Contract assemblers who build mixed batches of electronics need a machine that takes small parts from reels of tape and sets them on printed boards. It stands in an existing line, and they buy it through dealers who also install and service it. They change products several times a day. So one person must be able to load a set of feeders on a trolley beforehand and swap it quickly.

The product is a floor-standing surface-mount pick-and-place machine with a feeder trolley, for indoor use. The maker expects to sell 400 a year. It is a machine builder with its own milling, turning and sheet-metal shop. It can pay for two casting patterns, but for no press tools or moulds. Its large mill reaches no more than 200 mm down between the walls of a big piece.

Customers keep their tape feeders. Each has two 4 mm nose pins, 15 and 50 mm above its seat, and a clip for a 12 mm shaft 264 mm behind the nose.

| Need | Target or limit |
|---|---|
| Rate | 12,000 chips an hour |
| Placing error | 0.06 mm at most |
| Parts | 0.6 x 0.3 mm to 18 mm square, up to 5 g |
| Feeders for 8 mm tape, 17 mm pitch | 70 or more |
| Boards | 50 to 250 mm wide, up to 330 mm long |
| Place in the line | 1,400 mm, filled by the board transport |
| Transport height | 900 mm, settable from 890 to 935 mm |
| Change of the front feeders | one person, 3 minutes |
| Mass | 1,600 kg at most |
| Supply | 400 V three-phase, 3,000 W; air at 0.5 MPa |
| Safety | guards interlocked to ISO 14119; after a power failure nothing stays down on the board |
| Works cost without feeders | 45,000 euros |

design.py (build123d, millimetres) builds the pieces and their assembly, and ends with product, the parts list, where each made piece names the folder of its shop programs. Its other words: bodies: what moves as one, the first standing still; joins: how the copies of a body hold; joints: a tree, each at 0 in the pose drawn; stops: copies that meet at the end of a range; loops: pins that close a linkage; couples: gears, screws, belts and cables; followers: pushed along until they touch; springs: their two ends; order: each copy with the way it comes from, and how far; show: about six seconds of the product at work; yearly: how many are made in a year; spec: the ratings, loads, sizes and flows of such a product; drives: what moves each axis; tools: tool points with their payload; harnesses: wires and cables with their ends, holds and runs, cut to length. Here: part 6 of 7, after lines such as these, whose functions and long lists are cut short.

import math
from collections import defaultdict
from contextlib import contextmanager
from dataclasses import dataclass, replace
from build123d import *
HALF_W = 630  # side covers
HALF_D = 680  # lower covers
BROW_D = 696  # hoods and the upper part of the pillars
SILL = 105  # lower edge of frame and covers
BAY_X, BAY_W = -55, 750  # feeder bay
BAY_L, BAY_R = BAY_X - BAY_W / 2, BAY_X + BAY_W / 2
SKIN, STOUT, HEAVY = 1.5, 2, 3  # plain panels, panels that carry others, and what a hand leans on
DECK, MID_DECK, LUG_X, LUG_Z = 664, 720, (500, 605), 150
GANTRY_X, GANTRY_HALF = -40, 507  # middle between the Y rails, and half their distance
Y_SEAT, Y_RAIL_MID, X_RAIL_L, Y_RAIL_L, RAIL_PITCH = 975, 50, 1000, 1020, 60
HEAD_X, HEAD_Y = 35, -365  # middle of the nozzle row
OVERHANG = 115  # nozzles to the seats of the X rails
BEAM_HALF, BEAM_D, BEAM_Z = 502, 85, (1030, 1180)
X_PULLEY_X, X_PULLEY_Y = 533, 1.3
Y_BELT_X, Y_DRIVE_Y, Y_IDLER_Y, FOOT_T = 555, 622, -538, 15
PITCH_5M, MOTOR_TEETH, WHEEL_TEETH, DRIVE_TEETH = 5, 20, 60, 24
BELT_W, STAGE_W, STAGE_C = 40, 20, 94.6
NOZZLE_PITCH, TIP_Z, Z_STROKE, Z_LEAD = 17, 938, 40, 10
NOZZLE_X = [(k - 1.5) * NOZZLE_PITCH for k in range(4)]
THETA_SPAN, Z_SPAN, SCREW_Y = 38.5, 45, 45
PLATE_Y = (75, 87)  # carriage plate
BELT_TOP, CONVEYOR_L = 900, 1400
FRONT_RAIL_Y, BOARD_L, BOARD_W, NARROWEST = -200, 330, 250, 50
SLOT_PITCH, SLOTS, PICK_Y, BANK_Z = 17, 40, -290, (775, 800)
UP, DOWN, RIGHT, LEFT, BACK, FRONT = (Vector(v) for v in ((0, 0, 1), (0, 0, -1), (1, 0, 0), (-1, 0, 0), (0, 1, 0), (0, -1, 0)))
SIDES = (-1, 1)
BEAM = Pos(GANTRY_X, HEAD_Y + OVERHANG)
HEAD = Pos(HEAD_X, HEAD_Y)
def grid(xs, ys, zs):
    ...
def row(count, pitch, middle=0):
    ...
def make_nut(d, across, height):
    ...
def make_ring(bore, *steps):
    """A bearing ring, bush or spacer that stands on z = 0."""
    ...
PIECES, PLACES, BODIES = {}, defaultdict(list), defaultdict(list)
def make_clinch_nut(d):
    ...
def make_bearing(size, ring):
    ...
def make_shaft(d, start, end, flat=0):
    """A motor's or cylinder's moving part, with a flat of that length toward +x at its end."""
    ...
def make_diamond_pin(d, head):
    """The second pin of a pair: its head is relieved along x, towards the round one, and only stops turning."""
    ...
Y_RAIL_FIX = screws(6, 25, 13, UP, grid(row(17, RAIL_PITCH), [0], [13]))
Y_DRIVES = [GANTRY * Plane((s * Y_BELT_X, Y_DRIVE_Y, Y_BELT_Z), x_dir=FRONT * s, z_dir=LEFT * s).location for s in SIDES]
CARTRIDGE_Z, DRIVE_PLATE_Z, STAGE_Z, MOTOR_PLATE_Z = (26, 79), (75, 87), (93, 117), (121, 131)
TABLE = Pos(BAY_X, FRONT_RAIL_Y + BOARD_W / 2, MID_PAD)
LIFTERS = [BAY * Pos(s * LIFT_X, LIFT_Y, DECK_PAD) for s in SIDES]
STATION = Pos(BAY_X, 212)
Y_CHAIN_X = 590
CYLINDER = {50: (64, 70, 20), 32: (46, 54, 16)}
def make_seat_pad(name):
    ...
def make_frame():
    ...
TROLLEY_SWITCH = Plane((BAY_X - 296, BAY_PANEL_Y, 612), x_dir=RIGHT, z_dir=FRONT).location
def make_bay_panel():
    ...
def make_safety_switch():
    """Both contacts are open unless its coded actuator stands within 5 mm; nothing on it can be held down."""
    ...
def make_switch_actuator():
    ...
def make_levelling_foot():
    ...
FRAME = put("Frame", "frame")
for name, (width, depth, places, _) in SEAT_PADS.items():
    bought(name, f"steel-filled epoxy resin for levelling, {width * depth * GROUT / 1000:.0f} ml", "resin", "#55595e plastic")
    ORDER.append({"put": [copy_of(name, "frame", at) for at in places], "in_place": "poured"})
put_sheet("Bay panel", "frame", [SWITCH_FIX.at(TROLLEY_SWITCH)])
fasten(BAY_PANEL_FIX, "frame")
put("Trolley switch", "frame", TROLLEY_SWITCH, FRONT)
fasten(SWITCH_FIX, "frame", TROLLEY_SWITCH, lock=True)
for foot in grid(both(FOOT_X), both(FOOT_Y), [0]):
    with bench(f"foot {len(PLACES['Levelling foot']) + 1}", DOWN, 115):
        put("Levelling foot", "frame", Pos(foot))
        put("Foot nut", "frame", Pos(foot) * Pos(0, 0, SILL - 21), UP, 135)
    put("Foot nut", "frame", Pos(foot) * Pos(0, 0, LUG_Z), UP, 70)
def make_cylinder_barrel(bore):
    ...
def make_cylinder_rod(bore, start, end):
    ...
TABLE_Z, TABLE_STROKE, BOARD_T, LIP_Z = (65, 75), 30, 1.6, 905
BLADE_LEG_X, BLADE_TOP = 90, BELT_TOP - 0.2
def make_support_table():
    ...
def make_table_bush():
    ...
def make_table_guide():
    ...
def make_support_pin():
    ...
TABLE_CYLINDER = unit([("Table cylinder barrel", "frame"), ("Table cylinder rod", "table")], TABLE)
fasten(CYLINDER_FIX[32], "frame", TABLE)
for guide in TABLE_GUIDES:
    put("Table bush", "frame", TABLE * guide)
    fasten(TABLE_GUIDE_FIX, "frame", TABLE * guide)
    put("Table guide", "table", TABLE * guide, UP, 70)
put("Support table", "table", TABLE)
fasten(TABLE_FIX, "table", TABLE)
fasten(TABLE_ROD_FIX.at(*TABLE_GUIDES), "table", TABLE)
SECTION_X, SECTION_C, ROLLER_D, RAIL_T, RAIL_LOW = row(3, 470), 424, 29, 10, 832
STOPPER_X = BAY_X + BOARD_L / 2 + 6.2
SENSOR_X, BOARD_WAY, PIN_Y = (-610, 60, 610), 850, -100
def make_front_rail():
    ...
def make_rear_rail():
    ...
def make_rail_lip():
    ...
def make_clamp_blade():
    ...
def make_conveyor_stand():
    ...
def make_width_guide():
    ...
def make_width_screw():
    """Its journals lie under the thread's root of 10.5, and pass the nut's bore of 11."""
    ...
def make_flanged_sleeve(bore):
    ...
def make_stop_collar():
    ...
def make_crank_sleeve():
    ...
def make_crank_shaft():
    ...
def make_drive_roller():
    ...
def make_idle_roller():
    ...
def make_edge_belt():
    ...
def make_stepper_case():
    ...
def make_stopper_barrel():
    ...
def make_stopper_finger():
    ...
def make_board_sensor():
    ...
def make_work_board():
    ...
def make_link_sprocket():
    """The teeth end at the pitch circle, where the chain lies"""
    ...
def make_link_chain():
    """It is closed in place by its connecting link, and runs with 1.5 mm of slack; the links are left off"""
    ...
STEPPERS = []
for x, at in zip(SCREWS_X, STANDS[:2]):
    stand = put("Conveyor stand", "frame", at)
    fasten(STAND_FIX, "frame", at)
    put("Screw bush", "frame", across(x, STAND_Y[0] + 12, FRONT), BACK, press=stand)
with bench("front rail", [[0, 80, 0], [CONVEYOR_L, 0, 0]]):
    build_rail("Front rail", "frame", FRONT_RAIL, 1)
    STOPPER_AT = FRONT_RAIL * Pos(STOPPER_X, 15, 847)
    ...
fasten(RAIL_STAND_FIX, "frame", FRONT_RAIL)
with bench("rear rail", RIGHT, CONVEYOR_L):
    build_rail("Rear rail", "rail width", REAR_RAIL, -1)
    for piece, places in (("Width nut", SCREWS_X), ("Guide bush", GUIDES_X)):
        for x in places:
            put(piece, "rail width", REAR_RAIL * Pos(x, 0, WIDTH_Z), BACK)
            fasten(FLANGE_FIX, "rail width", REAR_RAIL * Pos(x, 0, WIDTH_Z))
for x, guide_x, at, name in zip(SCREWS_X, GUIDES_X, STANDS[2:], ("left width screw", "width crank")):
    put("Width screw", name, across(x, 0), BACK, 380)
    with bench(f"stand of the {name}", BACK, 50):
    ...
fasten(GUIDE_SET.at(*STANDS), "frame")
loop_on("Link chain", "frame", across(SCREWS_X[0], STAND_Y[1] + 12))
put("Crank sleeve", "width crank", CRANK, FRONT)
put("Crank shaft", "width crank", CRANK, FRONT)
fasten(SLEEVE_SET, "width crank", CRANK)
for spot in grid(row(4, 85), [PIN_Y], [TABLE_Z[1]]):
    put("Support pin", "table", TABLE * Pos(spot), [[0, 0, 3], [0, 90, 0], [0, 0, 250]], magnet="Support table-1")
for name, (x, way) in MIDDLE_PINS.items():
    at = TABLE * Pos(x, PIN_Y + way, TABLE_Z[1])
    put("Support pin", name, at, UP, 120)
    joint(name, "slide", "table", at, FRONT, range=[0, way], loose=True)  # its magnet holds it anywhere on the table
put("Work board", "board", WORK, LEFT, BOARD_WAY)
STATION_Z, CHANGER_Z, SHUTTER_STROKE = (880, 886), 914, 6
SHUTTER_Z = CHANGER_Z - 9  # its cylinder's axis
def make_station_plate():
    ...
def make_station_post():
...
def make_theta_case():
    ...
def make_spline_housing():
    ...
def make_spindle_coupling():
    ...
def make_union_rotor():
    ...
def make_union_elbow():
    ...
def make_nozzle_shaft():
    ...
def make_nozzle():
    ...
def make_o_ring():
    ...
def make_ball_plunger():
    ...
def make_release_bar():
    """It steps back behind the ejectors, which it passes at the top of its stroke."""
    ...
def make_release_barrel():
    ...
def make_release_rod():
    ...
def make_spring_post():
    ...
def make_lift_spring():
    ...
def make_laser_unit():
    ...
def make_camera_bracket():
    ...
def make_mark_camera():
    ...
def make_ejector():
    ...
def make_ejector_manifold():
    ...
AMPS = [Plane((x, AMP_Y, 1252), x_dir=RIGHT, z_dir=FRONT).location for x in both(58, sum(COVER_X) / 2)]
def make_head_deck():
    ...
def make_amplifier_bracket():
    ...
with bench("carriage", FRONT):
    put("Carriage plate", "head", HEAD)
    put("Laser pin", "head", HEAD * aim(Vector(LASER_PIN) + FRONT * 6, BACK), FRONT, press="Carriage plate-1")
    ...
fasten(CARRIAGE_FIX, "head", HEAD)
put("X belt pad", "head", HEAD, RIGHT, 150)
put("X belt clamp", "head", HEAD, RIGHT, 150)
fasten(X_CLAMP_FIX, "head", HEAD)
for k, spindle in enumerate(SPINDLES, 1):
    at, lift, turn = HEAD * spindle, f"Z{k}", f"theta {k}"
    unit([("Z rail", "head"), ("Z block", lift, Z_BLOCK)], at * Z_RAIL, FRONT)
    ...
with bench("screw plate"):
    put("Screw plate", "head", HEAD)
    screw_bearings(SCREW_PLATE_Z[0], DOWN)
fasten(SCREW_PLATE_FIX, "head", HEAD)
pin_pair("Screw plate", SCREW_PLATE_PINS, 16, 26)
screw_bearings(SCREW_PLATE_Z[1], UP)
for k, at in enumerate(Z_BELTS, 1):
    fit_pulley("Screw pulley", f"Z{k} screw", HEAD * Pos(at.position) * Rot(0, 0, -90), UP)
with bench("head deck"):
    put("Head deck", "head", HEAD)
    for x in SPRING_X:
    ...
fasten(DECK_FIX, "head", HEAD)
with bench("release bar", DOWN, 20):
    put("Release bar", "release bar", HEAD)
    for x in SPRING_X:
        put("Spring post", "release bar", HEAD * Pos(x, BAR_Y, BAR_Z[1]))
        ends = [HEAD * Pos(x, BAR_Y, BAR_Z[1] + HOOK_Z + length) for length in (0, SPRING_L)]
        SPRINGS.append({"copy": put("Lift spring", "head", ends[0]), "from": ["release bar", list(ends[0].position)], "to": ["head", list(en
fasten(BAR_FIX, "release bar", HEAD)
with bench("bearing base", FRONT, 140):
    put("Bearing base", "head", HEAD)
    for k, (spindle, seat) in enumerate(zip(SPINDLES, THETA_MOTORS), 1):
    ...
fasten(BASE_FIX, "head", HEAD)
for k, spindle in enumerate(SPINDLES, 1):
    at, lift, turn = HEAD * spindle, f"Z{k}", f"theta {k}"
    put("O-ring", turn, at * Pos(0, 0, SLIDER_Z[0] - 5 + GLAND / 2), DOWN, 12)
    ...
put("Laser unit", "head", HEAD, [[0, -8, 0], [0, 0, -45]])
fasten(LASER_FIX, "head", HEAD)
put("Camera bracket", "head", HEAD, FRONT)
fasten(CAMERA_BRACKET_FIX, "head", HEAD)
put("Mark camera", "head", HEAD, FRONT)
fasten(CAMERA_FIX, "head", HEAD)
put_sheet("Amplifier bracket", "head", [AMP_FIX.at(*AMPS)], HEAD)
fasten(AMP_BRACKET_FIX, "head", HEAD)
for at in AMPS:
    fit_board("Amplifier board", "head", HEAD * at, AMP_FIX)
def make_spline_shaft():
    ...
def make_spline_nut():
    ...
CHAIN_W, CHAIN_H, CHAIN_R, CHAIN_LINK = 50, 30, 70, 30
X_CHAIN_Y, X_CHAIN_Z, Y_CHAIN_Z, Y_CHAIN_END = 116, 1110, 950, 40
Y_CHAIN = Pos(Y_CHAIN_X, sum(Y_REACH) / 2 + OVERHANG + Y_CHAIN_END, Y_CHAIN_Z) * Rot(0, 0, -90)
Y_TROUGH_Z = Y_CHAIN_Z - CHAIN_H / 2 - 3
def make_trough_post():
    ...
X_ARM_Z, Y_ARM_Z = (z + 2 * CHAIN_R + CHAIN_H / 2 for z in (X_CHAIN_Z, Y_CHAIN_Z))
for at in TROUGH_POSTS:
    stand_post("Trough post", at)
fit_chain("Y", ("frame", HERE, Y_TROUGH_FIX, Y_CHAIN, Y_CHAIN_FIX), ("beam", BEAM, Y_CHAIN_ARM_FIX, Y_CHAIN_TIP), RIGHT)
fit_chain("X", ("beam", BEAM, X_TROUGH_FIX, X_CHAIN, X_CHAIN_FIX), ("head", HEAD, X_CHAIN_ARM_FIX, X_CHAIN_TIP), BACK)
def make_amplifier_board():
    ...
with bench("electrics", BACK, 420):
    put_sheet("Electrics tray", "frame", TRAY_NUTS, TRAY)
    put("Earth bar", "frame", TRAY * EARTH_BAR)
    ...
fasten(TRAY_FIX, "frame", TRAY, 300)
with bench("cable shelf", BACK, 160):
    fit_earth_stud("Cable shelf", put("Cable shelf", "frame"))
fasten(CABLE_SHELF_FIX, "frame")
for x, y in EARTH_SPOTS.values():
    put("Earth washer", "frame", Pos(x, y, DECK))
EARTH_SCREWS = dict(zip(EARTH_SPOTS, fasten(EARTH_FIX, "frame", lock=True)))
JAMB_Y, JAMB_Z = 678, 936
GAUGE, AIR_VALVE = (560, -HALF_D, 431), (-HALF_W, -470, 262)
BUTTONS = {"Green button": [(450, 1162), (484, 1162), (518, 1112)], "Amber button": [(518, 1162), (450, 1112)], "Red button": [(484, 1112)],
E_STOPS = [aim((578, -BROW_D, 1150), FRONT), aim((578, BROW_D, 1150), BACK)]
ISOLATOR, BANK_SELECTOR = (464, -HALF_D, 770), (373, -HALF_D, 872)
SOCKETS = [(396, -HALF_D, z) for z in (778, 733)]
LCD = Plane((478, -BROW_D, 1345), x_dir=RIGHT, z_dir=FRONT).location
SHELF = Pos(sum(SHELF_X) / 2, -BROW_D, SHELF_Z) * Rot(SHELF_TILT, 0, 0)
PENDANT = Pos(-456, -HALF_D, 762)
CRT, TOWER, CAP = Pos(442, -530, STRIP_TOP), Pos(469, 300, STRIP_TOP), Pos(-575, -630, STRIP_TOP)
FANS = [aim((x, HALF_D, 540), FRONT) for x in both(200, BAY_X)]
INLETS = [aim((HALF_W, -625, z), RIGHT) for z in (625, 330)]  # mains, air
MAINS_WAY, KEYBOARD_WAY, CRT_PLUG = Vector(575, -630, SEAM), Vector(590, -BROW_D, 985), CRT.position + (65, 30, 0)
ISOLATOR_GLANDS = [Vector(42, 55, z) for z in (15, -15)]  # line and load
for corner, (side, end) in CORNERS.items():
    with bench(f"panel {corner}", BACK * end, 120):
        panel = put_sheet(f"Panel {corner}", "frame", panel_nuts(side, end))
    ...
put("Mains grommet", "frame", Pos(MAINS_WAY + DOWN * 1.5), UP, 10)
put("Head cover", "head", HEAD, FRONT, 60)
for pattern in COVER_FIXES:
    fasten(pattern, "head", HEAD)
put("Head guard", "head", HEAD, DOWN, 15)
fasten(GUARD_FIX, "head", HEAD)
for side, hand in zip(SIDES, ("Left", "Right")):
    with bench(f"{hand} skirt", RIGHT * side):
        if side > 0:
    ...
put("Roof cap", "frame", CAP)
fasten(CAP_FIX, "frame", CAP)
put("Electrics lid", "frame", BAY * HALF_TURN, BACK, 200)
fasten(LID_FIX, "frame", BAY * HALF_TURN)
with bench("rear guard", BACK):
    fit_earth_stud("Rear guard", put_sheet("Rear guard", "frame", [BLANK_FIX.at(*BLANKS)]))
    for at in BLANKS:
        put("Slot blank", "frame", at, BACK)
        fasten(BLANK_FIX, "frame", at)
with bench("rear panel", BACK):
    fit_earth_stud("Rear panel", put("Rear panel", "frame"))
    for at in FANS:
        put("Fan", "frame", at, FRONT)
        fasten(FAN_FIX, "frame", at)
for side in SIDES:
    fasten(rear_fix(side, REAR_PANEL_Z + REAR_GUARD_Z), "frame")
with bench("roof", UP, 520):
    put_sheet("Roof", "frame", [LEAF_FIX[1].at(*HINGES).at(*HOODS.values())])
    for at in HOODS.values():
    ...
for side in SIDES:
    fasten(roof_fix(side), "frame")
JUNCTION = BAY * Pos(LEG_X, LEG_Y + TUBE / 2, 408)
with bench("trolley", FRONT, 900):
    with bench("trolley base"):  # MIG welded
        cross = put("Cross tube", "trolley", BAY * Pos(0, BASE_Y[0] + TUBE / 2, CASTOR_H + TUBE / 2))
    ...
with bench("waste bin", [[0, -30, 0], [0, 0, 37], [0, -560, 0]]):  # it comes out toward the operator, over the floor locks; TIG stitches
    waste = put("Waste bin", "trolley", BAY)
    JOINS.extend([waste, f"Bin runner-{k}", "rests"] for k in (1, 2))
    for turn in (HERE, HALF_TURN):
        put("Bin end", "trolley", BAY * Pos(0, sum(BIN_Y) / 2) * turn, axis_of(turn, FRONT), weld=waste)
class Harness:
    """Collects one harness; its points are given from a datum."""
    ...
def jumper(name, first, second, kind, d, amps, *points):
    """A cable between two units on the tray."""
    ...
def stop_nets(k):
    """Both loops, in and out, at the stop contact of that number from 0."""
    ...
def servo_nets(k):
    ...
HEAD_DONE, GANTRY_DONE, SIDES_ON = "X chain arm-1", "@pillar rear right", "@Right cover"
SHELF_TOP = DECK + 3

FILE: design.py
# On the head
for k, (seat, x) in enumerate(zip(Z_MOTORS, (-72, -6, 44, 110))):
    with Harness(f"Z motor {k + 1}", HEAD_DONE, HEAD) as h:
        h.end("motor", f"Z servo case-{k + 1}", "lead", seat.position + UP * SERVO["Z"][1], UP)
        h.plug("amp", f"Amplifier board-{k // 2 + 1}", f"J{k % 2 + 1}")
        h.run("motor", (seat.position.X, seat.position.Y, 1295), ((x + seat.position.X) / 2, seat.position.Y / 2 - 20, 1335), "amp")
        h.cable("7x0.25 servo cable", 4.5, "motor", "amp", 1.8, servo_nets(k % 2 + 1))
for s, hand, board, fore, aft in ((-1, "Left", 1, 1, 2), (1, "Right", 2, 3, 4)):
    with Harness(f"{hand} theta motors", HEAD_DONE, HEAD) as h:
        h.end("fore", f"Theta servo case-{fore}", "lead", (NOZZLE_X[fore - 1] + s * 10, -THETA_SPAN, 988), RIGHT * s)
        h.end("aft", f"Theta servo case-{aft}", "lead", (NOZZLE_X[aft - 1] + s * 10, THETA_SPAN, 988), RIGHT * s)
        h.tie("base", "Bearing base-1", (s * 48, -45, 1013), UP, RIGHT * s)
        h.run("fore", "base")
        h.run("aft", (s * 48, 15, 985), (s * 50, -25, 980), "base")
        riser = [(-68, -55, 1090)] if s < 0 else [(85, -45, 1055), (135, -48, 1095), (130, -58, 1140)]
        for name, port, x in (("fore", 3, -33), ("aft", 4, 33)):
            h.plug(f"J{port}", f"Amplifier board-{board}", f"J{port}")
            h.run("base", *riser, (AMPS[board - 1].position.X + x + s * 6, -66, 1176), f"J{port}")
            h.cable("7x0.14 servo cable", 3.6, name, f"J{port}", 0.8, servo_nets(port))
VALVES = [(f"Ejector-{k + 1}", (x, -24, 1145), k // 2, k % 2 + 1) for k, x in enumerate(EJECTOR_X)] + [("Release cylinder barrel-1", (RELEASE_X, -2, 1160), 1, 3)]
for k, (valve, at, board, port) in enumerate(VALVES, 1):
    with Harness(f"Head valve {k}", HEAD_DONE, HEAD) as h:
        x = AMPS[board].position.X + 14 * (port - 2)
        h.end("valve", valve, "lead", at, FRONT)
        h.plug("amp", f"Amplifier board-{board + 1}", f"J{port + 4}")
        h.run("valve", ((at[0] + x) / 2, -56, at[2] + 4), (x, -64, 1180), "amp")
        h.cable("5x0.14 cable", 3.2, "valve", "amp", 0.05, ["COILS", f"VALVE{port}", "+5V", f"SENSOR{port}", "GND"])
for k, (x, far) in enumerate(zip(NOZZLE_X, reversed(EJECTOR_X)), 1):
    with Harness(f"Vacuum hose {k}", HEAD_DONE, HEAD) as h:
        h.end("nozzle", f"Union elbow-{k}", "fitting", (x, -14, UNION_Z), FRONT)
        h.end("ejector", f"Ejector-{5 - k}", "fitting", (far, -23, UNION_Z - Z_STROKE / 2), FRONT)
        h.run("nozzle", ((x + far) / 2, 8 * k - 94, 1118), "ejector")
        h.hose(4, "nozzle", "ejector")
with Harness("Release hose", "@head deck", HEAD) as h:  # before the springs stand in the way
    h.end("manifold", "Ejector manifold-1", "fitting", (85, 36, 1128), BACK)
    h.end("cylinder", "Release cylinder barrel-1", "fitting", (RELEASE_X, BAR_Y + 10, 1128), BACK)
    h.run("manifold", (65, 58, 1128), "cylinder")
    h.hose(4, "manifold", "cylinder")

# From the head through both chains to the rear bay
with Harness("Gantry", GANTRY_DONE) as h:
    head, beam = HEAD.position, BEAM.position
    trough_z = X_CHAIN_Z - CHAIN_H / 2
    h.tie("head", "X chain arm-1", head + (90, 124, X_ARM_Z), BACK, DOWN)
    h.tie("x_moving", "X chain arm-1", head + (25, OVERHANG + X_CHAIN_Y, X_ARM_Z), RIGHT, DOWN)
    h.lane("x", "X trough-1", [beam + (x, X_CHAIN_Y, trough_z) for x in (25, 225, 425)], RIGHT)
    h.lane("under", "X trough-1", [beam + (x, X_CHAIN_Y, trough_z - STOUT) for x in (-330, -90, 150, 425)], RIGHT, DOWN)
    h.tie("y_moving", "Y chain arm-1", beam + (Y_CHAIN_X - GANTRY_X, Y_CHAIN_END + 20, Y_ARM_Z), BACK, DOWN)
    h.lane("y", "Y trough-1", grid([Y_CHAIN_X], (Y_CHAIN.position.Y + 20, 385), [Y_TROUGH_Z + 3]), BACK)
    h.lane("shelf", "Cable shelf-1", grid((290, 40), [617], [SHELF_TOP]), RIGHT)
    h.lane("top", "Beam-1", [beam + (x, 45, BEAM_Z[1]) for x in row(4, 200, -40)], RIGHT)
    h.run("head", "x_moving")
    h.run("x_moving", "x1", chain=True)
    h.run("x3", beam + (570, 122, 1098), "y_moving")
    h.run("under4", beam + (570, 122, 1085), "y_moving")
    h.run("y_moving", "y1", chain=True)
    h.run("y2", (588, 500, 880), (560, 600, 730), (450, 617, 684), "shelf1")
    for k, at in enumerate(AMPS, 1):
        x = at.position.X
        h.plug(f"board{k}", f"Amplifier board-{k}", "J8")
        h.run("head", head + ((x + 180) / 3, 68, 1290), head + ((4 * x + 90) / 5, 0, 1358), f"board{k}")
        h.run("shelf1", (170, 590, 672), h.port(f"amp{k}", "Control rack-1"), f"amp{k}")
        h.cable("4x0.5 screened chain cable, twisted pairs", 6, f"board{k}", f"amp{k}", 4, ["VIN", "CANH", "GND", "CANL"])
    h.tie("plate", "Carriage plate-1", head + (88, PLATE_Y[0], 1090), UP, FRONT)
    h.run("head", head + (111, 68, 1205), head + (108, 64, 1160), "plate")
    h.end("laser_unit", "Laser unit-1", "lead", head + (48, 55, 945), RIGHT)
    h.run("plate", head + (86, 60, 990), "laser_unit")
    h.end("mark_camera", "Mark camera-1", "lead", head + (CAMERA_X - 20, 0, 1090), LEFT)
    h.run("head", head + (20, 72, 1258), head + (-90, 66, 1258), head + (-132, 30, 1190), head + (-135, 5, 1130), "mark_camera")
    for name, port in (("laser_unit", "laser"), ("mark_camera", "camera")):
        h.run("shelf1", (170, 590, 672), h.port(port, "Control rack-1"), port)
        h.cable("screened chain cable", 5, name, port, 0.5)
    h.end("manifold", "Ejector manifold-1", "fitting", head + (124, 36, 1128), BACK)
    h.run("head", head + (117, 68, 1215), head + (124, 66, 1160), "manifold")
    h.run("shelf1", (200, 588, 660), h.port("head_air", "Valve block-1"), "head_air")
    h.hose(6, "manifold", "head_air")
    h.end("x_reader", "X reader-1", "lead", head + (0, 100, 1175), UP)
    h.run("x_reader", head + (30, 130, 1232), head + (72, 195, 1246), "x_moving")
    for k, (s, hold, out) in enumerate(((-1, "under1", RIGHT), (1, "under4", BACK)), 1):
        h.end(f"y_reader{k}", f"Y reader-{k}", "lead", beam + (s * (GANTRY_HALF - 52), FOOT_MID, 1009), LEFT * s)
        h.run(f"y_reader{k}", beam + (s * 400, 65, 1008), beam + (s * 378, 108, 1050), hold)
        h.end(f"x_motor{k}", f"X servo case-{k}", "lead", (BEAM * X_DRIVES[k - 1] * MOTOR_SEAT).position + UP * 112 + out * 27, out)
    h.run("x_motor1", beam + (-458, 78, 1305), beam + (-420, 50, 1220), "top1")
    h.run("top4", beam + (360, 72, 1194), beam + (420, 112, 1152), beam + (565, 122, 1110), "y_moving")
    h.run("x_motor2", beam + (538, 168, 1290), beam + (590, 155, 1170), "y_moving")
    for name, k, port, d, amps in (("x_motor1", 1, "motor", 7, 2.8), ("x_motor2", 2, "motor", 7, 2.8), ("x_reader", 1, "scale", 4, 0.1), ("y_reader1", 3, "scale", 4, 0.1), ("y_reader2", 4, "scale", 4, 0.1)):
        h.run("shelf2", (-40, 612, 655), h.port(f"{port}{k}", f"Servo drive-{k}", port), f"{port}{k}")
        h.cable("screened hybrid servo chain cable, 600 V" if port == "motor" else "screened chain cable", d, name, f"{port}{k}", amps)
# The Y motors' cables go down the rear pillars, outside the feeders' room
for k, (s, at, x, way) in enumerate(zip(SIDES, Y_DRIVES, (-455, 350), ([(-445, 625, 715), (-370, 585, 680), (-150, 600, 560)], [(335, 610, 720), (215, 560, 700), (80, 585, 600)])), 1):
    with Harness(f"Y motor {k}", GANTRY_DONE) as h:
        tail, pillar = (at * MOTOR_SEAT * Pos(0, 0, SERVO["Y"][1] - 15)).position + DOWN * 36, f"Pillar rear {'left' if s < 0 else 'right'}-1"
        h.end("motor", f"Y servo case-{k}", "lead", tail, DOWN)
        h.tie("pillar", pillar, (x, HALF_D - STOUT, 830), UP, FRONT)
        h.run("motor", tail + (s * 30, 0, -75), (x - s * 20, 640, 930), "pillar")
        h.run("pillar", *way, h.port("drive", f"Servo drive-{k + 2}", "motor"), "drive")
        h.cable("screened hybrid servo cable, 600 V", 7.5, "motor", "drive", 4.4)

with Harness("Conveyor", GANTRY_DONE) as h:
    rear = FRONT_RAIL_Y + BOARD_W + RAIL_T
    h.lane("left", FRAME, grid((-330, -170, 20), [-165], [MID_DECK]), RIGHT)
    h.lane("right", FRAME, grid((380, 180), [-165], [MID_DECK]), RIGHT)
    h.lane("middle", FRAME, grid([135], (-110, 40, 222), [MID_DECK]), BACK)
    h.lane("rail", "Rear rail-1", grid((-180, 120), [rear], [843]), RIGHT, BACK)
    h.tie("drop", "Rear rail-1", (310, rear, 843), UP, BACK)
    h.tie("swing", FRAME, (175, -32, MID_DECK), RIGHT)
    h.run("left3", "middle1")
    h.run("right2", "middle1")
    h.run("rail2", (275, rear + 8, 850), (298, rear + 8, 872), "drop")
    h.run("drop", (300, 50, 770), (245, -15, 735), "swing", cover="spiral")
    h.run("swing", "middle2")
    h.run("middle3", (120, 275, 690), h.port("conveyor", "Control rack-1"), "conveyor", cover="braid")
    for k, ((motor, seat), hold) in enumerate(zip(STEPPERS, ("left2", "right2", "right2", "rail1", "drop", "drop")), 1):
        at = (seat * Pos(-21, 0, -26)).position
        h.end(f"stepper{k}", motor, "JST PH 4", at, DOWN, row=list(RIGHT), keyed="numbered label")
        h.run(f"stepper{k}", *([(280, at.Y, 848), (300, rear + 16, 872)] if hold == "drop" else [at + DOWN * 70] if k < 4 else []), hold)
        h.cores([f"M{k}{phase}" for phase in ("A+", "A-", "B+", "B-")], f"stepper{k}", "conveyor", 1.3)
    for k, (x, way) in enumerate(zip(SENSOR_X, ([(-570, -175, 775), (-480, -165, 755), "left1"], [(70, -196, 775), "middle1"], [(560, -175, 775), (435, -165, 755), "right1"])), 1):
        h.end(f"sensor{k}", f"Board sensor-{k}", "lead", (x, FRONT_RAIL_Y + 4, 846), DOWN, row=list(RIGHT))
        h.run(f"sensor{k}", *way, cover="sleeve")
        h.cores([f"S{k}+", f"S{k}", f"S{k}-"], f"sensor{k}", "conveyor", 0.03)
    h.end("switch_box", "Feeder switch box-1", "screw", PENDANT.position, BACK, row=list(UP), pitch=4)
    h.tie("corner", FRAME, (-503, -500, DECK), BACK)
    h.run("switch_box", "corner", cover="sleeve")
    h.run("corner", (-500, -380, 700), (-480, -285, 728), (-435, -250, 736), (-362, -240, 738), (-360, -190, 732), "left1", cover="sleeve")
    h.cores(["FEED", "FEED+"], "switch_box", "conveyor", 0.01)
    h.end("trolley", "Trolley switch-1", "lead", TROLLEY_SWITCH.position + (0, -8, 11), UP, row=list(RIGHT))
    h.plug("J11", "Safety board-1", "J11")
    h.run("trolley", (-351, -261, 715), (-354, -236, 736), (-358, -190, 732), "left1", cover="yellow sleeve")
    h.run("middle3", (140, 275, 695), (150, 470, 560), (150, 515, 300), "J11", cover="yellow sleeve")
    h.cores(stop_nets(4), "trolley", "J11", 0.2)

with Harness("Console and stops", SIDES_ON) as h:
    pillar = "Pillar front right-1"
    h.lane("brow", pillar, grid([548], [STOUT - BROW_D], (1205, 1060)), UP, BACK)
    h.tie("waist", pillar, (548, STOUT - HALF_D, 810), UP, BACK)
    h.lane("deck", FRAME, grid([515], row(4, 345), [DECK]), BACK)
    h.tie("shelf", "Cable shelf-1", (260, 588, SHELF_TOP), RIGHT)
    h.lane("rear", "Pillar rear right-1", grid([605], [BROW_D - STOUT], (1100, 960)), UP, FRONT)
    h.lane("side", "Right cover-1", grid([HALF_W - SKIN], [600], (1330, 1000)), UP, LEFT)
    h.run("brow2", "waist")
    h.run("waist", (535, -635, 715), "deck1")
    h.run("deck4", (480, 592, 686), (375, 590, 690), "shelf")
    h.run("rear2", (560, 640, 800), (380, 595, 705), "shelf")
    h.run("side2", (590, 610, 800), (380, 595, 705), "shelf")
    h.run("shelf", (180, 560, 655), h.port("panel", "Control rack-1"), "panel", cover="braid")
    for piece, spots in BUTTONS.items():
        for k, (x, z) in enumerate(spots, 1):
            name = f"{piece.split()[0].lower()}{k}"
            h.end(name, f"{piece}-{k}", "solder", (x, 32 - BROW_D, z), BACK, row=list(RIGHT), pitch=6)
            h.run(name, (x + 14, -642, z - 8), (542, -660, 1095), "brow2", cover="twisted")
            h.cores([name.upper(), name.upper() + "+"], name, "panel", 0.01)
    h.end("selector", "Bank selector-1", "solder", Vector(BANK_SELECTOR) + BACK * 32, BACK, row=list(RIGHT), pitch=6)
    h.run("selector", (385, -615, 830), (415, -605, 720), (505, -592, 690), "deck1", cover="twisted")
    h.cores(["BANK", "BANK+"], "selector", "panel", 0.01)
    for port, on, by, at, out, d, way in (
            ("lcd", "LCD housing-1", "M12 8", (LCD * Pos(0, -80)).position, BACK, 6, [(505, -622, 1280), (544, -655, 1268), "brow1"]),
            ("crt", "CRT housing-1", "M12 8", CRT_PLUG, DOWN, 6, [(520, -545, 1352), (546, -660, 1290), "brow1"]),
            ("keyboard", "Keyboard-1", "lead", (SHELF * Pos(150, -35, 7)).position, BACK, 3.5, [(684, -708, 1052), (675, -735, 985), (620, -745, 975), (590, -696, 985), (565, -660, 950), "waist"]),
            ("tower", "Tower pole-1", "screw", TOWER.position, DOWN, 5, [(510, 320, 1405), (610, 540, 1400), "side1"]),
            ("front_bank", "Trolley socket-1", "lead", Vector(SOCKETS[0]) + BACK * 20, BACK, 6, [(410, -610, 740), (450, -600, 700), (508, -590, 688), "deck1"])):
        h.end(f"{port}_end", on, by, at, out)
        h.run(f"{port}_end", *way)
        h.run("shelf", (180, 560, 655), h.port(port, "Control rack-1"), port)
        h.cable("grey control cable", d, f"{port}_end", port, 0.5 if d < 6 else 1.5)
    for k, (on, at, out, way) in enumerate((
            ("Emergency stop-1", E_STOPS[0].position + BACK * 44, BACK, [(570, -632, 1125), "brow2"]),
            ("Hood switch-1", (BAY_R - 8, 12 - JAMB_Y, JAMB_Z), BACK, [(340, -645, 932), (520, -655, 890), "waist"]),
            ("Emergency stop-2", E_STOPS[1].position + FRONT * 44, FRONT, [(592, 635, 1140), "rear1"]),
            ("Hood switch-2", (BAY_R - 8, JAMB_Y - 12, JAMB_Z), FRONT, [(322, 635, 900), (332, 595, 720), "shelf"]))):
        h.end(f"stop{k + 1}", on, "screw", at, out, row=list(UP), pitch=4)
        h.plug(f"J{k + 1}", "Safety board-1", f"J{k + 1}")
        h.run(f"stop{k + 1}", *way, cover="yellow sleeve")
        h.run("shelf", (205 - 15 * k, 588, 640), (204 - 26 * k, 591, 260), f"J{k + 1}", cover="yellow sleeve")
        h.cores(stop_nets(k), f"stop{k + 1}", f"J{k + 1}", 0.2)

# Mains
PHASES, MAINS_WIRE = ["L1", "L2", "L3"], "1.5 mm2 600 V"
with Harness("Mains cord", SIDES_ON) as h:
    h.end("gland", "Mains inlet-1", "lead", INLETS[0].position + RIGHT * 10, RIGHT)
    h.end("supply", None, "open", (660, -250, 8), FRONT)
    h.run("gland", (692, -620, 585), (665, -560, 490), (655, -380, 90), "supply")
    h.cable("4x1.5 grey mains cable, 600 V", 9, "gland", "supply", 4.5)
with Harness("Mains inlet", SIDES_ON) as h:
    h.end("inlet", "Mains inlet-1", "screw", INLETS[0].position + LEFT * 16, LEFT, row=list(BACK), pitch=4)
    h.end("isolator", "Isolator box-1", "lead", ISOLATOR_GLANDS[0] + ISOLATOR, RIGHT, row=list(BACK))
    h.earth("supply", FRONT)
    h.tie("pillar", "Pillar front right-1", (590, STOUT - HALF_D, 740), UP, BACK)
    h.run("inlet", MAINS_WAY + DOWN * 8, MAINS_WAY + UP * 12, "pillar", cover="sleeve")
    h.run("pillar", (578, -645, 785), "isolator", cover="sleeve")
    h.run("pillar", (590, -645, 765), (555, -605, 690), "earth")
    h.cores(PHASES, "isolator", "inlet", 4.5, MAINS_WIRE)
    h.cores(["PE"], "earth", "inlet", 0, MAINS_WIRE)
with Harness("Mains to the transformer", SIDES_ON) as h:
    h.end("isolator", "Isolator box-1", "lead", ISOLATOR_GLANDS[1] + ISOLATOR, RIGHT, row=list(BACK))
    h.lane("deck", FRAME, grid([577], row(4, 320), [DECK]), BACK, cover="sleeve")
    h.lane("shelf", "Cable shelf-1", grid((270, 20, -230), [642], [SHELF_TOP]), RIGHT, cover="sleeve")
    h.run("isolator", (560, -605, 745), (577, -540, 700), "deck1", cover="sleeve")
    h.run("deck4", (575, 595, 684), (520, 632, 680), (400, 640, 678), "shelf1", cover="sleeve")
    h.run("shelf3", (-300, 600, 655), h.port("primary", "Transformer-1"), "primary", cover="sleeve")
    h.cores(["T1", "T2", "T3"], "isolator", "primary", 4.5, MAINS_WIRE)
    h.earth("transformer", BACK)
    h.run("earth", "deck4")
    h.cores(["PE"], "earth", "primary", 0, MAINS_WIRE)
for piece, leaves, out, way in (
        ("Pillar front right", FRONT, BACK, []),
        ("Panel front right", FRONT, UP, [(572, -600, 700), MAINS_WAY + (0, 5, 12), MAINS_WAY + (0, 5, -15), (564, -660, 580)]),
        ("Pillar rear right", BACK, DOWN, [(535, 600, 715)]),
        ("Right skirt", RIGHT, UP, [(582, -390, 692), (601, -390, 660)]),
        ("Right cover", RIGHT, DOWN, [(598, -430, 690)])):
    with Harness(f"{piece} earth", SIDES_ON) as h:
        h.earth(piece, leaves)
        h.stud(piece, out)
        h.bond("earth", *way, "stud")
with Harness("Tray earth", GANTRY_DONE) as h:
    h.earth("bar", RIGHT)
    h.bond("earth", (-440, 460, 660), h.bar("frame"), "bar")
for piece, after, out, way in (
        ("Cable shelf", GANTRY_DONE, RIGHT, [(-365, 585, 640)]),
        ("Rear guard", "@rear guard", DOWN, [(-355, 640, 690), (-350, 600, 640)]),
        ("Rear panel", "@rear panel", UP, [(-375, 620, 500), (-365, 520, 470)])):
    with Harness(f"{piece} earth", after) as h:
        h.stud(piece, out)
        h.bond("stud", *way, h.bar(piece), "bar")
for k in range(1, 5):
    with Harness(f"Drive earth {k}", "@electrics") as h:
        h.bond("bar", h.bar(f"drive{k}"), h.port("drive", f"Servo drive-{k}", "earth") + (-15, -10, -40), "drive")

# On the tray
POWER_CABLE = ("3x1.5 cable, 600 V", 8, 8)
jumper("Contactor feed", ("Transformer-1", "drives"), ("Contactor-1", "line"), *POWER_CABLE)
jumper("Contactor link", ("Contactor-1", "load"), ("Contactor-2", "line"), *POWER_CABLE)
for k in range(1, 5):
    jumper(f"Drive feed {k}", (f"Servo drive-{k - 1}", "power_out") if k > 1 else ("Contactor-2", "load"), (f"Servo drive-{k}", "power_in"), *POWER_CABLE)
    jumper(f"Drive bus {k}", (f"Servo drive-{k - 1}", "bus_out") if k > 1 else ("Control rack-1", "bus"), (f"Servo drive-{k}", "bus_in"), "Cat6 cable", 5, 0.1)
jumper("Supply feed", ("Transformer-1", "supply"), ("Power supply-1", "line"), "3x1 cable, 600 V", 7, 3.2, (-170, 275, 430), (110, 272, 400))
jumper("Rack feed", ("Power supply-1", "rack"), ("Control rack-1", "supply"), "2x4 cable", 8, 18)
jumper("Motor supply feed", ("Servo drive-4", "power_out"), ("Power supply-2", "line"), "3x1.5 cable, 600 V", 8, 3.2, (40, 510, 450), (220, 485, 430))
jumper("Motor feed", ("Power supply-2", "rack"), ("Control rack-1", "motors"), "2x4 cable", 8, 18, (250, 480, 520), (60, 330, 560))
jumper("Valve cable", ("Valve block-1", "coils"), ("Control rack-1", "valves"), "control cable", 6, 0.5)
for name, ref, copy, port, amps, nets, top in (
        ("Contactor coil 1", "J5", "Contactor-1", "coil", 0.15, ["COIL_A", "GND", "ARM", "MIRROR"], [(80, 480, 215), (-200, 458, 215), (-350, 490, 300)]),
        ("Contactor coil 2", "J6", "Contactor-2", "coil", 0.15, ["COIL_B", "GND", "MIRROR", "PULSE"], [(70, 480, 200), (-200, 464, 200), (-295, 490, 290)]),
        ("Safety status", "J7", "Control rack-1", "safety", 0.05, ["RESET", "GND", "READY_A", "READY_B"], [(125, 490, 400), (110, 420, 495)]),
        ("Safety feed", "J8", "Power supply-1", "safety", 1, ["VIN", "GND"], [(200, 495, 300), (185, 440, 335)])):
    with Harness(name, "@electrics") as h:
        h.plug("board", "Safety board-1", ref)
        h.port("unit", copy, port)
        h.run("board", *top, "unit")
        h.cable(f"{len(nets)}x{0.5 if amps > 0.5 else 0.25} cable", 4.5, "board", "unit", amps, nets)
for k, at in enumerate(FANS, 1):
    with Harness(f"Fan {k}", "@rear panel") as h:
        h.end("fan", f"Fan-{k}", "lead", at.position + (45, -15, -60), DOWN)
        h.plug("board", "Safety board-1", f"J{k + 8}")
        h.run("fan", at.position + (70, -30, -200), (215, 600, 230), "board", cover="twisted")
        h.cores(["+24V", "GND"], "fan", "board", 0.17)

# Air
with Harness("Air line", SIDES_ON) as h:
    h.end("inlet", "Air inlet-1", "fitting", INLETS[1].position + RIGHT * 8, RIGHT)
    h.end("supply", None, "open", (685, -330, 6), FRONT)
    h.run("inlet", (674, -624, 290), (660, -595, 160), (668, -470, 25), "supply")
    h.cable("grey PU hose 8x5", 8, "inlet", "supply")
with Harness("Air supply", SIDES_ON) as h:
    h.lane("front", FRAME, grid([350], (-560, -320), [SILL]), BACK, DOWN)
    h.lane("cross", FRAME, grid((260, -60, -400), [-240], [SILL]), RIGHT, DOWN)
    h.lane("rear", FRAME, grid([-460], (-130, 170), [SILL]), BACK, DOWN)
    h.end("inlet", "Air inlet-1", "fitting", INLETS[1].position + LEFT * 16, LEFT)
    h.end("gauge", "Pressure gauge-1", "fitting", Vector(GAUGE) + BACK * 28, BACK)
    h.run("inlet", (440, -635, 280), (355, -632, 130), "front1")
    h.run("gauge", (520, -625, 410), (355, -632, 140), "front1")
    h.run("front2", "cross1")
    for name, z, way in (("valve_in", -5, "cross3"), ("valve_gauge", 0, "cross3"), ("valve_out", 5, "rear1")):
        h.end(name, "Air valve-1", "fitting", Vector(AIR_VALVE) + (60, 7 * (z == 0), z), RIGHT)
        h.run(name, (-520, -445, 225), (-505, -320, 100), way)
    h.run("rear2", (-380, 258, 92), (-300, 259, 200), (150, 262, 260), h.port("supply", "Valve block-1"), "supply")
    for d, start, end in ((8, "inlet", "valve_in"), (4, "gauge", "valve_gauge"), (8, "valve_out", "supply")):
        h.hose(d, start, end)
    h.end("switch", "Air valve-1", "lead", Vector(AIR_VALVE) + (60, -7, 0), RIGHT)
    h.run("switch", (-520, -445, 225), (-505, -320, 100), "rear1")
    h.run("rear2", (-380, 258, 92), (-300, 259, 200), (-170, 275, 400), h.port("pressure", "Control rack-1") + (-30, -20, 20), "pressure")
    h.cable("control cable", 4, "switch", "pressure", 0.03)
with Harness("Cylinder hoses", GANTRY_DONE) as h:
    h.lane("deck", FRAME, grid([-20], (90, 222), [MID_DECK]), BACK)
    h.tie("side1", FRAME, (225, -205, MID_DECK), RIGHT)
    h.tie("side2", FRAME, (102, -20, MID_DECK), BACK)
    h.run("side1", (130, -195, 730), (104, -130, 732), "side2")
    h.tie("left", FRAME, (-290, -110, MID_DECK), BACK)
    h.tie("front", FRAME, (396, -500, DECK), BACK)
    h.tie("left_wall", FRAME, (-472, -300, DECK), BACK)
    h.tie("right_wall", FRAME, (415, -300, DECK), BACK)
    h.run("side2", "deck1")
    h.run("left", (-200, 10, 730), "deck1")
    h.run("front", (398, -320, 715), (365, -255, 732), (285, -243, 732), "side1")
    table_port, lift_port = TABLE.position + (0, 35, 10), Vector(0, 44, 10 - CYLINDER[50][1])
    left_way = [(-436, -390, 612), (-434, -300, 650), (-385, -258, 736), (-325, -205, 742), "left"]
    right_way = [(326, -390, 612), (324, -300, 650), (295, -258, 732), (275, -225, 732), "side1"]
    h.run("left_wall", (-455, -255, 700), *left_way[2:], cover="sleeve")
    h.run("right_wall", (390, -255, 700), *right_way[2:], cover="sleeve")
    for port, on, at, out, way in (
            ("table_up", "Table cylinder barrel-1", table_port, BACK, ["deck1"]),
            ("table_down", "Table cylinder barrel-1", table_port + UP * 34, BACK, ["deck1"]),
            ("stopper", "Stopper cylinder barrel-1", (STOPPER_X, FRONT_RAIL_Y + 15, 834), DOWN, [(108, -140, 750), "side2"]),
            ("shutter", "Shutter cylinder barrel-1", STATION.position + (55, -9, SHUTTER_Z - 6), FRONT, [(-5, 172, 864), (-18, 170, 760), "deck2"]),
            ("left_lifter", "Lift cylinder barrel-1", LIFTERS[0].position + lift_port, BACK, left_way),
            ("right_lifter", "Lift cylinder barrel-2", LIFTERS[1].position + lift_port, BACK, right_way),
            ("trolley", "Trolley coupling-1", Vector(SOCKETS[1]) + BACK * 20, BACK, ["front"])):
        h.end(f"{port}_end", on, "fitting", at, out)
        h.run(f"{port}_end", *way)
        h.run("deck2", (0, 280, 685), h.port(port, "Valve block-1") + UP * 120, port)
        h.hose(4, f"{port}_end", port)
    h.run("deck2", (-40, 280, 685), h.port("switches", "Control rack-1"), "switches", cover="braid")
    for name, on, at, out, way in (
            ("table", "Table cylinder barrel-1", TABLE.position + (14, 23, 27), BACK, ["deck1"]),
            ("stopper", "Stopper cylinder barrel-1", (STOPPER_X + 8, FRONT_RAIL_Y + 8, 834), DOWN, [(112, -140, 750), "side2"]),
            ("shutter", "Shutter cylinder barrel-1", STATION.position + (42, -9, SHUTTER_Z), FRONT, [(-12, 172, 864), (-18, 170, 760), "deck2"]),
            ("left_up", "Lift cylinder barrel-1", LIFTERS[0].position + (-24, 32, -45), BACK, left_way[1:]),
            ("right_up", "Lift cylinder barrel-2", LIFTERS[1].position + (24, 32, -45), BACK, right_way[1:]),
            ("sender", "Feeder sensor-1", (FEEDER_SENSORS[0] * Pos(0, -20, 6)).position, DOWN, [(-495, -335, 730), "left_wall"]),
            ("receiver", "Feeder sensor-2", (FEEDER_SENSORS[1] * Pos(0, -20, 6)).position, DOWN, [(428, -338, 730), "right_wall"])):
        h.end(f"{name}_switch", on, "lead", at, out, row=list(RIGHT))
        h.run(f"{name}_switch", *way, cover="sleeve")
        h.cores([name.upper() + end for end in ("+", "", "-")], f"{name}_switch", "switches", 0.03)

# The banks' strikers; the front ones are fed through the trolley's junction box
for name, by, x, copy, kind, d in (("Rear bank cable", "M12 8", 200, "Control rack-1", "control cable", 6), ("Rear bank hose", "fitting", 230, "Valve block-1", "PU hose 6x4", 6)):
    with Harness(name, GANTRY_DONE) as h:
        h.end("strikers", "Striker row-1", by, (x, -STRIKER_Y, BANK_Z[0] - 30), DOWN)
        h.port("rear_bank", copy)
        h.run("strikers", "rear_bank")
        h.cable(kind, d, "strikers", "rear_bank")
for k, (name, socket, by, kind, d) in enumerate((("cable", "Trolley socket-1", "M12 8", "grey flex control cable", 9), ("hose", "Trolley coupling-1", "fitting", "grey PU hose 6x4", 6))):
    with Harness(f"Trolley {name}", None) as h:
        h.end("pillar", socket, by, Vector(SOCKETS[k]) + FRONT * 16, FRONT)
        h.end("box", "Junction box-1", "fitting" if k else "lead", JUNCTION.position + (22, 16, 20 * k - 10), RIGHT)
        h.run("pillar", (440 - 15 * k, -800, 715 - 30 * k), (476 - 15 * k, -795, 575), (400 - 8 * k, -825, 435 + 15 * k), "box")
        h.cable(kind, d, "pillar", "box")
    with Harness(f"Front bank {name}", "@front bank") as h:
        h.end("box", "Junction box-1", "fitting" if k else "lead", JUNCTION.position + (8, 9 + 14 * k, 35), UP)
        h.end("strikers", "Striker row-2", "fitting" if k else "lead", (150 + 14 * k, STRIKER_Y - 15, BANK_Z[0] - 15), FRONT)
        h.run("box", (250, -825 + 14 * k, 520), (256, -770 + 14 * k, 630), (200, -690 + 14 * k, 700), (152 + 14 * k, -590, 750), "strikers")
        h.cable(kind, 6, "box", "strikers")


# ---------------------------------------------------------------- The machine at work

def over(x, y):
    """Gantry values that bring the middle of the nozzle row over a point."""
    return {"X": x - HEAD_X, "Y": y - HEAD_Y}


def nozzles(axis, *values):
    return {f"{axis}{k}": value for k, value in enumerate(values, 1)}


PICK_Z, PLACE_Z = BELT_TOP - 0.5 - TIP_Z, LIP_Z + 1.5 - TIP_Z
CLAMPED = TABLE_STROKE - BOARD_T - (BELT_TOP - BLADE_TOP)
SHOW = [
    {"move": over(BAY_X + sum(SLOT_X[4:8]) / 4, PICK_Y) | {"table": CLAMPED}, "seconds": 0.8},
    {"move": nozzles("Z", *[PICK_Z] * 4), "seconds": 0.3},
    {"move": nozzles("Z", 0, 0, 0, 0), "seconds": 0.3},
    {"move": over(-150, -20) | nozzles("theta ", 90, 180, -90, 270), "seconds": 0.8},
    {"move": nozzles("Z", PLACE_Z, 0, PLACE_Z, 0), "seconds": 0.3},
    {"move": nozzles("Z", 0, 0, 0, 0), "seconds": 0.3},
    {"move": over(40, -140), "seconds": 0.4},
    {"move": nozzles("Z", 0, PLACE_Z, 0, PLACE_Z), "seconds": 0.3},
    {"move": nozzles("Z", 0, 0, 0, 0), "seconds": 0.3},
    {"move": over(BAY_X - 60, STATION.position.Y - 10) | {"table": 0, "shutter": SHUTTER_STROKE}, "seconds": 0.8},
    {"move": over(BAY_X + sum(SLOT_X[33:37]) / 4, PICK_Y) | nozzles("theta ", 0, 0, 0, 0) | {"shutter": 0}, "seconds": 0.8},
    {"move": nozzles("Z", *[PICK_Z] * 4), "seconds": 0.3},
    {"move": nozzles("Z", 0, 0, 0, 0), "seconds": 0.3},
    {"move": {"X": 0, "Y": 0}, "seconds": 0.5},
]
VACUUM = {"of": "air", "bar": -0.8, "bore": 0.6, "in": [HEAD_X + NOZZLE_X[0], HEAD_Y, TIP_Z + 1], "out": [HEAD_X + NOZZLE_X[0], HEAD_Y - 12, UNION_Z]}


def copies(piece, shape):
    return [place * shape for place in PLACES[piece]]


if __name__ == "__main__":
    assembly = Compound(children=[
        *copies("Frame", make_frame()),  # Frame
        *copies("Lifter pad", make_seat_pad("Lifter pad")),  # Lifter pad
        *copies("Bank pad", make_seat_pad("Bank pad")),  # Bank pad
        *copies("Stand pad", make_seat_pad("Stand pad")),  # Stand pad
        *copies("Cylinder pad", make_seat_pad("Cylinder pad")),  # Cylinder pad
        *copies("Bush pad", make_seat_pad("Bush pad")),  # Bush pad
        *copies("Post pad", make_seat_pad("Post pad")),  # Post pad
        *copies("Bay panel", make_bay_panel()),  # Bay panel
        *copies("Trolley switch", make_safety_switch()),  # Trolley switch
        *copies("Coded magnet", make_switch_actuator()),  # Coded magnet
        *copies("Levelling foot", make_levelling_foot()),  # Levelling foot
        *copies("Foot nut", make_nut(24, 36, 21)),  # Foot nut
        *copies("Table cylinder barrel", make_cylinder_barrel(32)),  # Table cylinder barrel
        *copies("Table cylinder rod", make_cylinder_rod(32, 4, TABLE_Z[0])),  # Table cylinder rod
        *copies("Table bush", make_table_bush()),  # Table bush
        *copies("Table guide", make_table_guide()),  # Table guide
        *copies("Support table", make_support_table()),  # Support table
        *copies("Conveyor stand", make_conveyor_stand()),  # Conveyor stand
        *copies("Screw bush", make_ring(10, (18, 2), (14, 20))),  # Screw bush
        *copies("Front rail", make_front_rail()),  # Front rail
        *copies("Stepper case", make_stepper_case()),  # Stepper case
        *copies("Stepper shaft", make_shaft(5, -26, 24, 10)),  # Stepper shaft
        *copies("Drive roller", make_drive_roller()),  # Drive roller
        *copies("Axle shim", make_ring(5.1, (8, 1))),  # Axle shim
        *copies("Axle nut", make_nut(5, 8, 4.7)),  # Axle nut
        *copies("Idle roller", make_idle_roller()),  # Idle roller
        *copies("Bearing 625 outer", make_bearing("625", "outer")),  # Bearing 625 outer
        *copies("Bearing 625 inner", make_bearing("625", "inner")),  # Bearing 625 inner
        *copies("Edge belt", make_edge_belt()),  # Edge belt
        *copies("Rail lip", make_rail_lip()),  # Rail lip
        *copies("Clamp blade", make_clamp_blade()),  # Clamp blade
        *copies("Blade screw", make_shutter_screw()),  # Blade screw
        *copies("Stopper cylinder barrel", make_stopper_barrel()),  # Stopper cylinder barrel
        *copies("Stopper cylinder rod", make_shaft(6, 0, 41)),  # Stopper cylinder rod
        *copies("Stopper finger", make_stopper_finger()),  # Stopper finger
        *copies("Board sensor", make_board_sensor()),  # Board sensor
        *copies("Rear rail", make_rear_rail()),  # Rear rail
        *copies("Width nut", make_flanged_sleeve(14.1)),  # Width nut
        *copies("Guide bush", make_flanged_sleeve(16.04)),  # Guide bush
        *copies("Width screw", make_width_screw()),  # Width screw
        *copies("Stop collar", make_stop_collar()),  # Stop collar
        *copies("Width guide", make_width_guide()),  # Width guide
        *copies("Link sprocket", make_link_sprocket()),  # Link sprocket
        *copies("Link chain", make_link_chain()),  # Link chain
        *copies("Crank sleeve", make_crank_sleeve()),  # Crank sleeve
        *copies("Crank shaft", make_crank_shaft()),  # Crank shaft
        *copies("Support pin", make_support_pin()),  # Support pin
        *copies("Work board", make_work_board()),  # Work board
        *copies("Station post", make_station_post()),  # Station post
        *copies("Station plate", make_station_plate()),  # Station plate
        *copies("Nozzle changer", make_nozzle_changer()),  # Nozzle changer
        *copies("Shutter cylinder barrel", make_shutter_barrel()),  # Shutter cylinder barrel
        *copies("Shutter cylinder rod", make_shutter_rod()),  # Shutter cylinder rod
        *copies("Changer shutter", make_changer_shutter()),  # Changer shutter
        *copies("Shutter screw", make_shutter_screw()),  # Shutter screw
        *copies("Calibration block", make_calibration_block()),  # Calibration block
        *copies("Reject box", make_reject_box()),  # Reject box
        *copies("Lifter bracket", make_lifter_bracket()),  # Lifter bracket
        *copies("Lift beam", make_lift_beam()),  # Lift beam
        *copies("Lift guide", make_lift_guide()),  # Lift guide
        *copies("Lift bush", make_lift_bush()),  # Lift bush
        *copies("Bank bracket", make_bank_bracket()),  # Bank bracket
        *copies("Bank post", make_bank_post()),  # Bank post
        *copies("Feeder bank", make_feeder_bank()),  # Feeder bank
        *copies("Fixing plate", make_fixing_plate()),  # Fixing plate
        *copies("Tape deflector", make_tape_deflector()),  # Tape deflector
        *copies("Tape guide", make_tape_guide()),  # Tape guide
        *copies("Tape duct", make_tape_duct()),  # Tape duct
        *copies("Tape duct lid", make_tape_duct_lid()),  # Tape duct lid
        *copies("Shaft stay", make_shaft_stay()),  # Shaft stay
        *copies("Outrigger", make_outrigger()),  # Outrigger
        *copies("Lock shaft", make_lock_shaft()),  # Lock shaft
        *copies("Striker row", make_striker_row()),  # Striker row
        *copies("Dock guide", make_dock_guide()),  # Dock guide
        *copies("Dock post", make_dock_post()),  # Dock post
        *copies("Bank stop", make_bank_stop()),  # Bank stop
        *copies("Lift cylinder barrel", make_cylinder_barrel(50)),  # Lift cylinder barrel
        *copies("Lift cylinder rod", make_cylinder_rod(50, LIFT_STROKE + 2, LIFT_TOP)),  # Lift cylinder rod

        *copies("Locating pin", make_locating_pin()),  # Locating pin
        *copies("Feeder sensor", make_feeder_sensor()),  # Feeder sensor
        *copies("Y rail", make_profile_rail(25, Y_RAIL_L, Y_RAIL_FIX)),  # Y rail
        *copies("Y block", make_guide_block(25, Y_BLOCK_FIX, 9)),  # Y block
        *copies("Scale tape", make_scale_strip(SCALE_L)),  # Scale tape
        *copies("Limit magnet", make_scale_strip(MAGNET_L)),  # Limit magnet
        *copies("Drive cartridge", make_drive_cartridge()),  # Drive cartridge
        *copies("Bearing 3003 outer", make_bearing("3003", "outer")),  # Bearing 3003 outer
        *copies("Bearing NUP203 outer", make_bearing("NUP203", "outer")),  # Bearing NUP203 outer
        *copies("Bearing 3003 inner", make_bearing("3003", "inner")),  # Bearing 3003 inner
        *copies("Bearing NUP203 inner", make_bearing("NUP203", "inner")),  # Bearing NUP203 inner
        *copies("Bearing spacer", make_bearing_spacer()),  # Bearing spacer
        *copies("Y drive plate", make_y_drive_plate()),  # Y drive plate
        *copies("Drive shaft", make_drive_shaft()),  # Drive shaft
        *copies("Parallel key", make_parallel_key()),  # Parallel key
        *copies("Drive pulley", make_drive_pulley()),  # Drive pulley
        *copies("Stage wheel", make_stage_wheel()),  # Stage wheel
        *copies("Shaft nut, thread lock", make_nut(16, 24, 8)),  # Shaft nut, thread lock
        *copies("Motor post", make_ring(5.3, (10, MOTOR_PLATE_Z[0] - DRIVE_PLATE_Z[1]))),  # Motor post
        *copies("Y motor plate", make_y_motor_plate()),  # Y motor plate
        *copies("Y servo case", make_servo_case("Y")),  # Y servo case
        *copies("Y servo shaft", make_servo_shaft("Y")),  # Y servo shaft
        *copies("Y motor pulley", make_motor_pulley("Y")),  # Y motor pulley
        *copies("Stage belt", make_5m_belt(WHEEL_TEETH, MOTOR_TEETH, STAGE_C, STAGE_W)),  # Stage belt
        *copies("Idler block", make_idler_block()),  # Idler block
        *copies("Idler spacer", make_ring(12, (17, 2))),  # Idler spacer
        *copies("Idler pulley", make_idler_pulley()),  # Idler pulley
        *copies("Bearing 6001 outer", make_bearing("6001", "outer")),  # Bearing 6001 outer
        *copies("Bearing 6001 inner", make_bearing("6001", "inner")),  # Bearing 6001 inner
        *copies("Idler sleeve", make_ring(12.1, (17, 28))),  # Idler sleeve
        *copies("Idler axle", make_shaft(12, 0, 80)),  # Idler axle
        *copies("Y belt", make_5m_belt(DRIVE_TEETH, DRIVE_TEETH, Y_DRIVE_Y - Y_IDLER_Y, BELT_W)),  # Y belt
        *copies("Rear Y stop", make_rear_y_stop()),  # Rear Y stop
        *copies("Front Y stop", make_front_y_stop()),  # Front Y stop
        *copies("Buffer", make_buffer()),  # Buffer
        *copies("Beam foot", make_beam_foot()),  # Beam foot
        *copies("Y belt clamp", make_y_belt_clamp()),  # Y belt clamp
        *copies("Y reader", make_y_reader()),  # Y reader
        *copies("X stop", make_x_stop()),  # X stop
        *copies("Beam", make_beam()),  # Beam
        *copies("Beam dowel", make_shaft(8, 0, 20)),  # Beam dowel
        *copies("Beam diamond pin", make_diamond_pin(8, 10)),  # Beam diamond pin
        *copies("X rail", make_profile_rail(15, X_RAIL_L, X_RAIL_FIX)),  # X rail
        *copies("X block", make_guide_block(15, X_BLOCK_FIX, 6)),  # X block
        *copies("X drive plate", make_x_drive_plate()),  # X drive plate
        *copies("X motor plate", make_x_motor_plate()),  # X motor plate
        *copies("X servo case", make_servo_case("X")),  # X servo case
        *copies("X servo shaft", make_servo_shaft("X")),  # X servo shaft
        *copies("X motor pulley", make_motor_pulley("X")),  # X motor pulley
        *copies("X belt", make_5m_belt(DRIVE_TEETH, DRIVE_TEETH, 2 * X_PULLEY_X, BELT_W)),  # X belt
        *copies("Carriage plate", make_carriage_plate()),  # Carriage plate
        *copies("Laser pin", make_shaft(6, 0, 16)),  # Laser pin
        *copies("Screw plate dowel", make_shaft(6, 0, 24)),  # Screw plate dowel
        *copies("Screw plate diamond pin", make_diamond_pin(6, 16)),  # Screw plate diamond pin
        *copies("Head dowel", make_shaft(6, 0, 16)),  # Head dowel
        *copies("Head diamond pin", make_diamond_pin(6, 6)),  # Head diamond pin
        *copies("X reader", make_x_reader()),  # X reader
        *copies("X belt pad", make_x_belt_pad()),  # X belt pad
        *copies("X belt clamp", make_x_belt_clamp()),  # X belt clamp
        *copies("Z rail", make_profile_rail(5, Z_RAIL_L, Z_RAIL_FIX)),  # Z rail
        *copies("Z block", make_guide_block(5, Z_BLOCK_FIX, 3)),  # Z block
        *copies("Z slider", make_z_slider()),  # Z slider
        *copies("Bearing F684 outer", make_bearing("F684", "outer")),  # Bearing F684 outer
        *copies("Bearing F684 inner", make_bearing("F684", "inner")),  # Bearing F684 inner
        *copies("Spindle coupling", make_spindle_coupling()),  # Spindle coupling
        *copies("Union rotor", make_union_rotor()),  # Union rotor
        *copies("Union elbow", make_union_elbow()),  # Union elbow
        *copies("Ball nut", make_ball_nut()),  # Ball nut
        *copies("Ball screw", make_ball_screw()),  # Ball screw
        *copies("Screw plate", make_screw_plate()),  # Screw plate
        *copies("Screw pulley", make_small_pulley("Screw pulley")),  # Screw pulley
        *copies("Head deck", make_head_deck()),  # Head deck
        *copies("Spring post", make_spring_post()),  # Spring post
        *copies("Release cylinder barrel", make_release_barrel()),  # Release cylinder barrel
        *copies("Release cylinder rod", make_release_rod()),  # Release cylinder rod
        *copies("Ejector manifold", make_ejector_manifold()),  # Ejector manifold
        *copies("Ejector", make_ejector()),  # Ejector
        *copies("Z servo case", make_servo_case("Z")),  # Z servo case
        *copies("Z servo shaft", make_shaft(SERVO["Z"][3], -38, 25, 14)),  # Z servo shaft
        *copies("Z motor pulley", make_small_pulley("Z motor pulley")),  # Z motor pulley
        *copies("Release bar", make_release_bar()),  # Release bar
        *copies("Lift spring", make_lift_spring()),  # Lift spring
        *copies("Bearing base", make_bearing_base()),  # Bearing base
        *copies("Bearing F6700 outer", make_bearing("F6700", "outer")),  # Bearing F6700 outer
        *copies("Bearing F6700 inner", make_bearing("F6700", "inner")),  # Bearing F6700 inner
        *copies("Spline housing", make_spline_housing()),  # Spline housing
        *copies("Spindle pulley", make_small_pulley("Spindle pulley")),  # Spindle pulley
        *copies("Theta plate", make_theta_plate()),  # Theta plate
        *copies("Theta servo case", make_theta_case()),  # Theta servo case
        *copies("Theta servo shaft", make_shaft(SERVO["Theta"][3], -30, 16, 7)),  # Theta servo shaft
        *copies("Theta motor pulley", make_small_pulley("Theta motor pulley")),  # Theta motor pulley
        *copies("Theta belt", make_small_belt("Spindle pulley", "Theta motor pulley", THETA_SPAN)),  # Theta belt
        *copies("O-ring", make_o_ring()),  # O-ring
        *copies("Spline shaft", make_spline_shaft()),  # Spline shaft
        *copies("Spline nut", make_spline_nut()),  # Spline nut
        *copies("Nozzle shaft", make_nozzle_shaft()),  # Nozzle shaft
        *copies("Nozzle", make_nozzle()),  # Nozzle
        *copies("Ball plunger", make_ball_plunger()),  # Ball plunger
        *copies("Z belt", make_small_belt("Screw pulley", "Z motor pulley", Z_SPAN)),  # Z belt
        *copies("Laser unit", make_laser_unit()),  # Laser unit
        *copies("Camera bracket", make_camera_bracket()),  # Camera bracket
        *copies("Mark camera", make_mark_camera()),  # Mark camera
        *copies("Amplifier bracket", make_amplifier_bracket()),  # Amplifier bracket
        *copies("Clinch nut M3", make_clinch_nut(3)),  # Clinch nut M3
        *copies("Board spacer", make_ring(3.2, (6, 6))),  # Board spacer
        *copies("Amplifier board", make_amplifier_board()),  # Amplifier board
        *copies("Trough post", make_trough_post()),  # Trough post
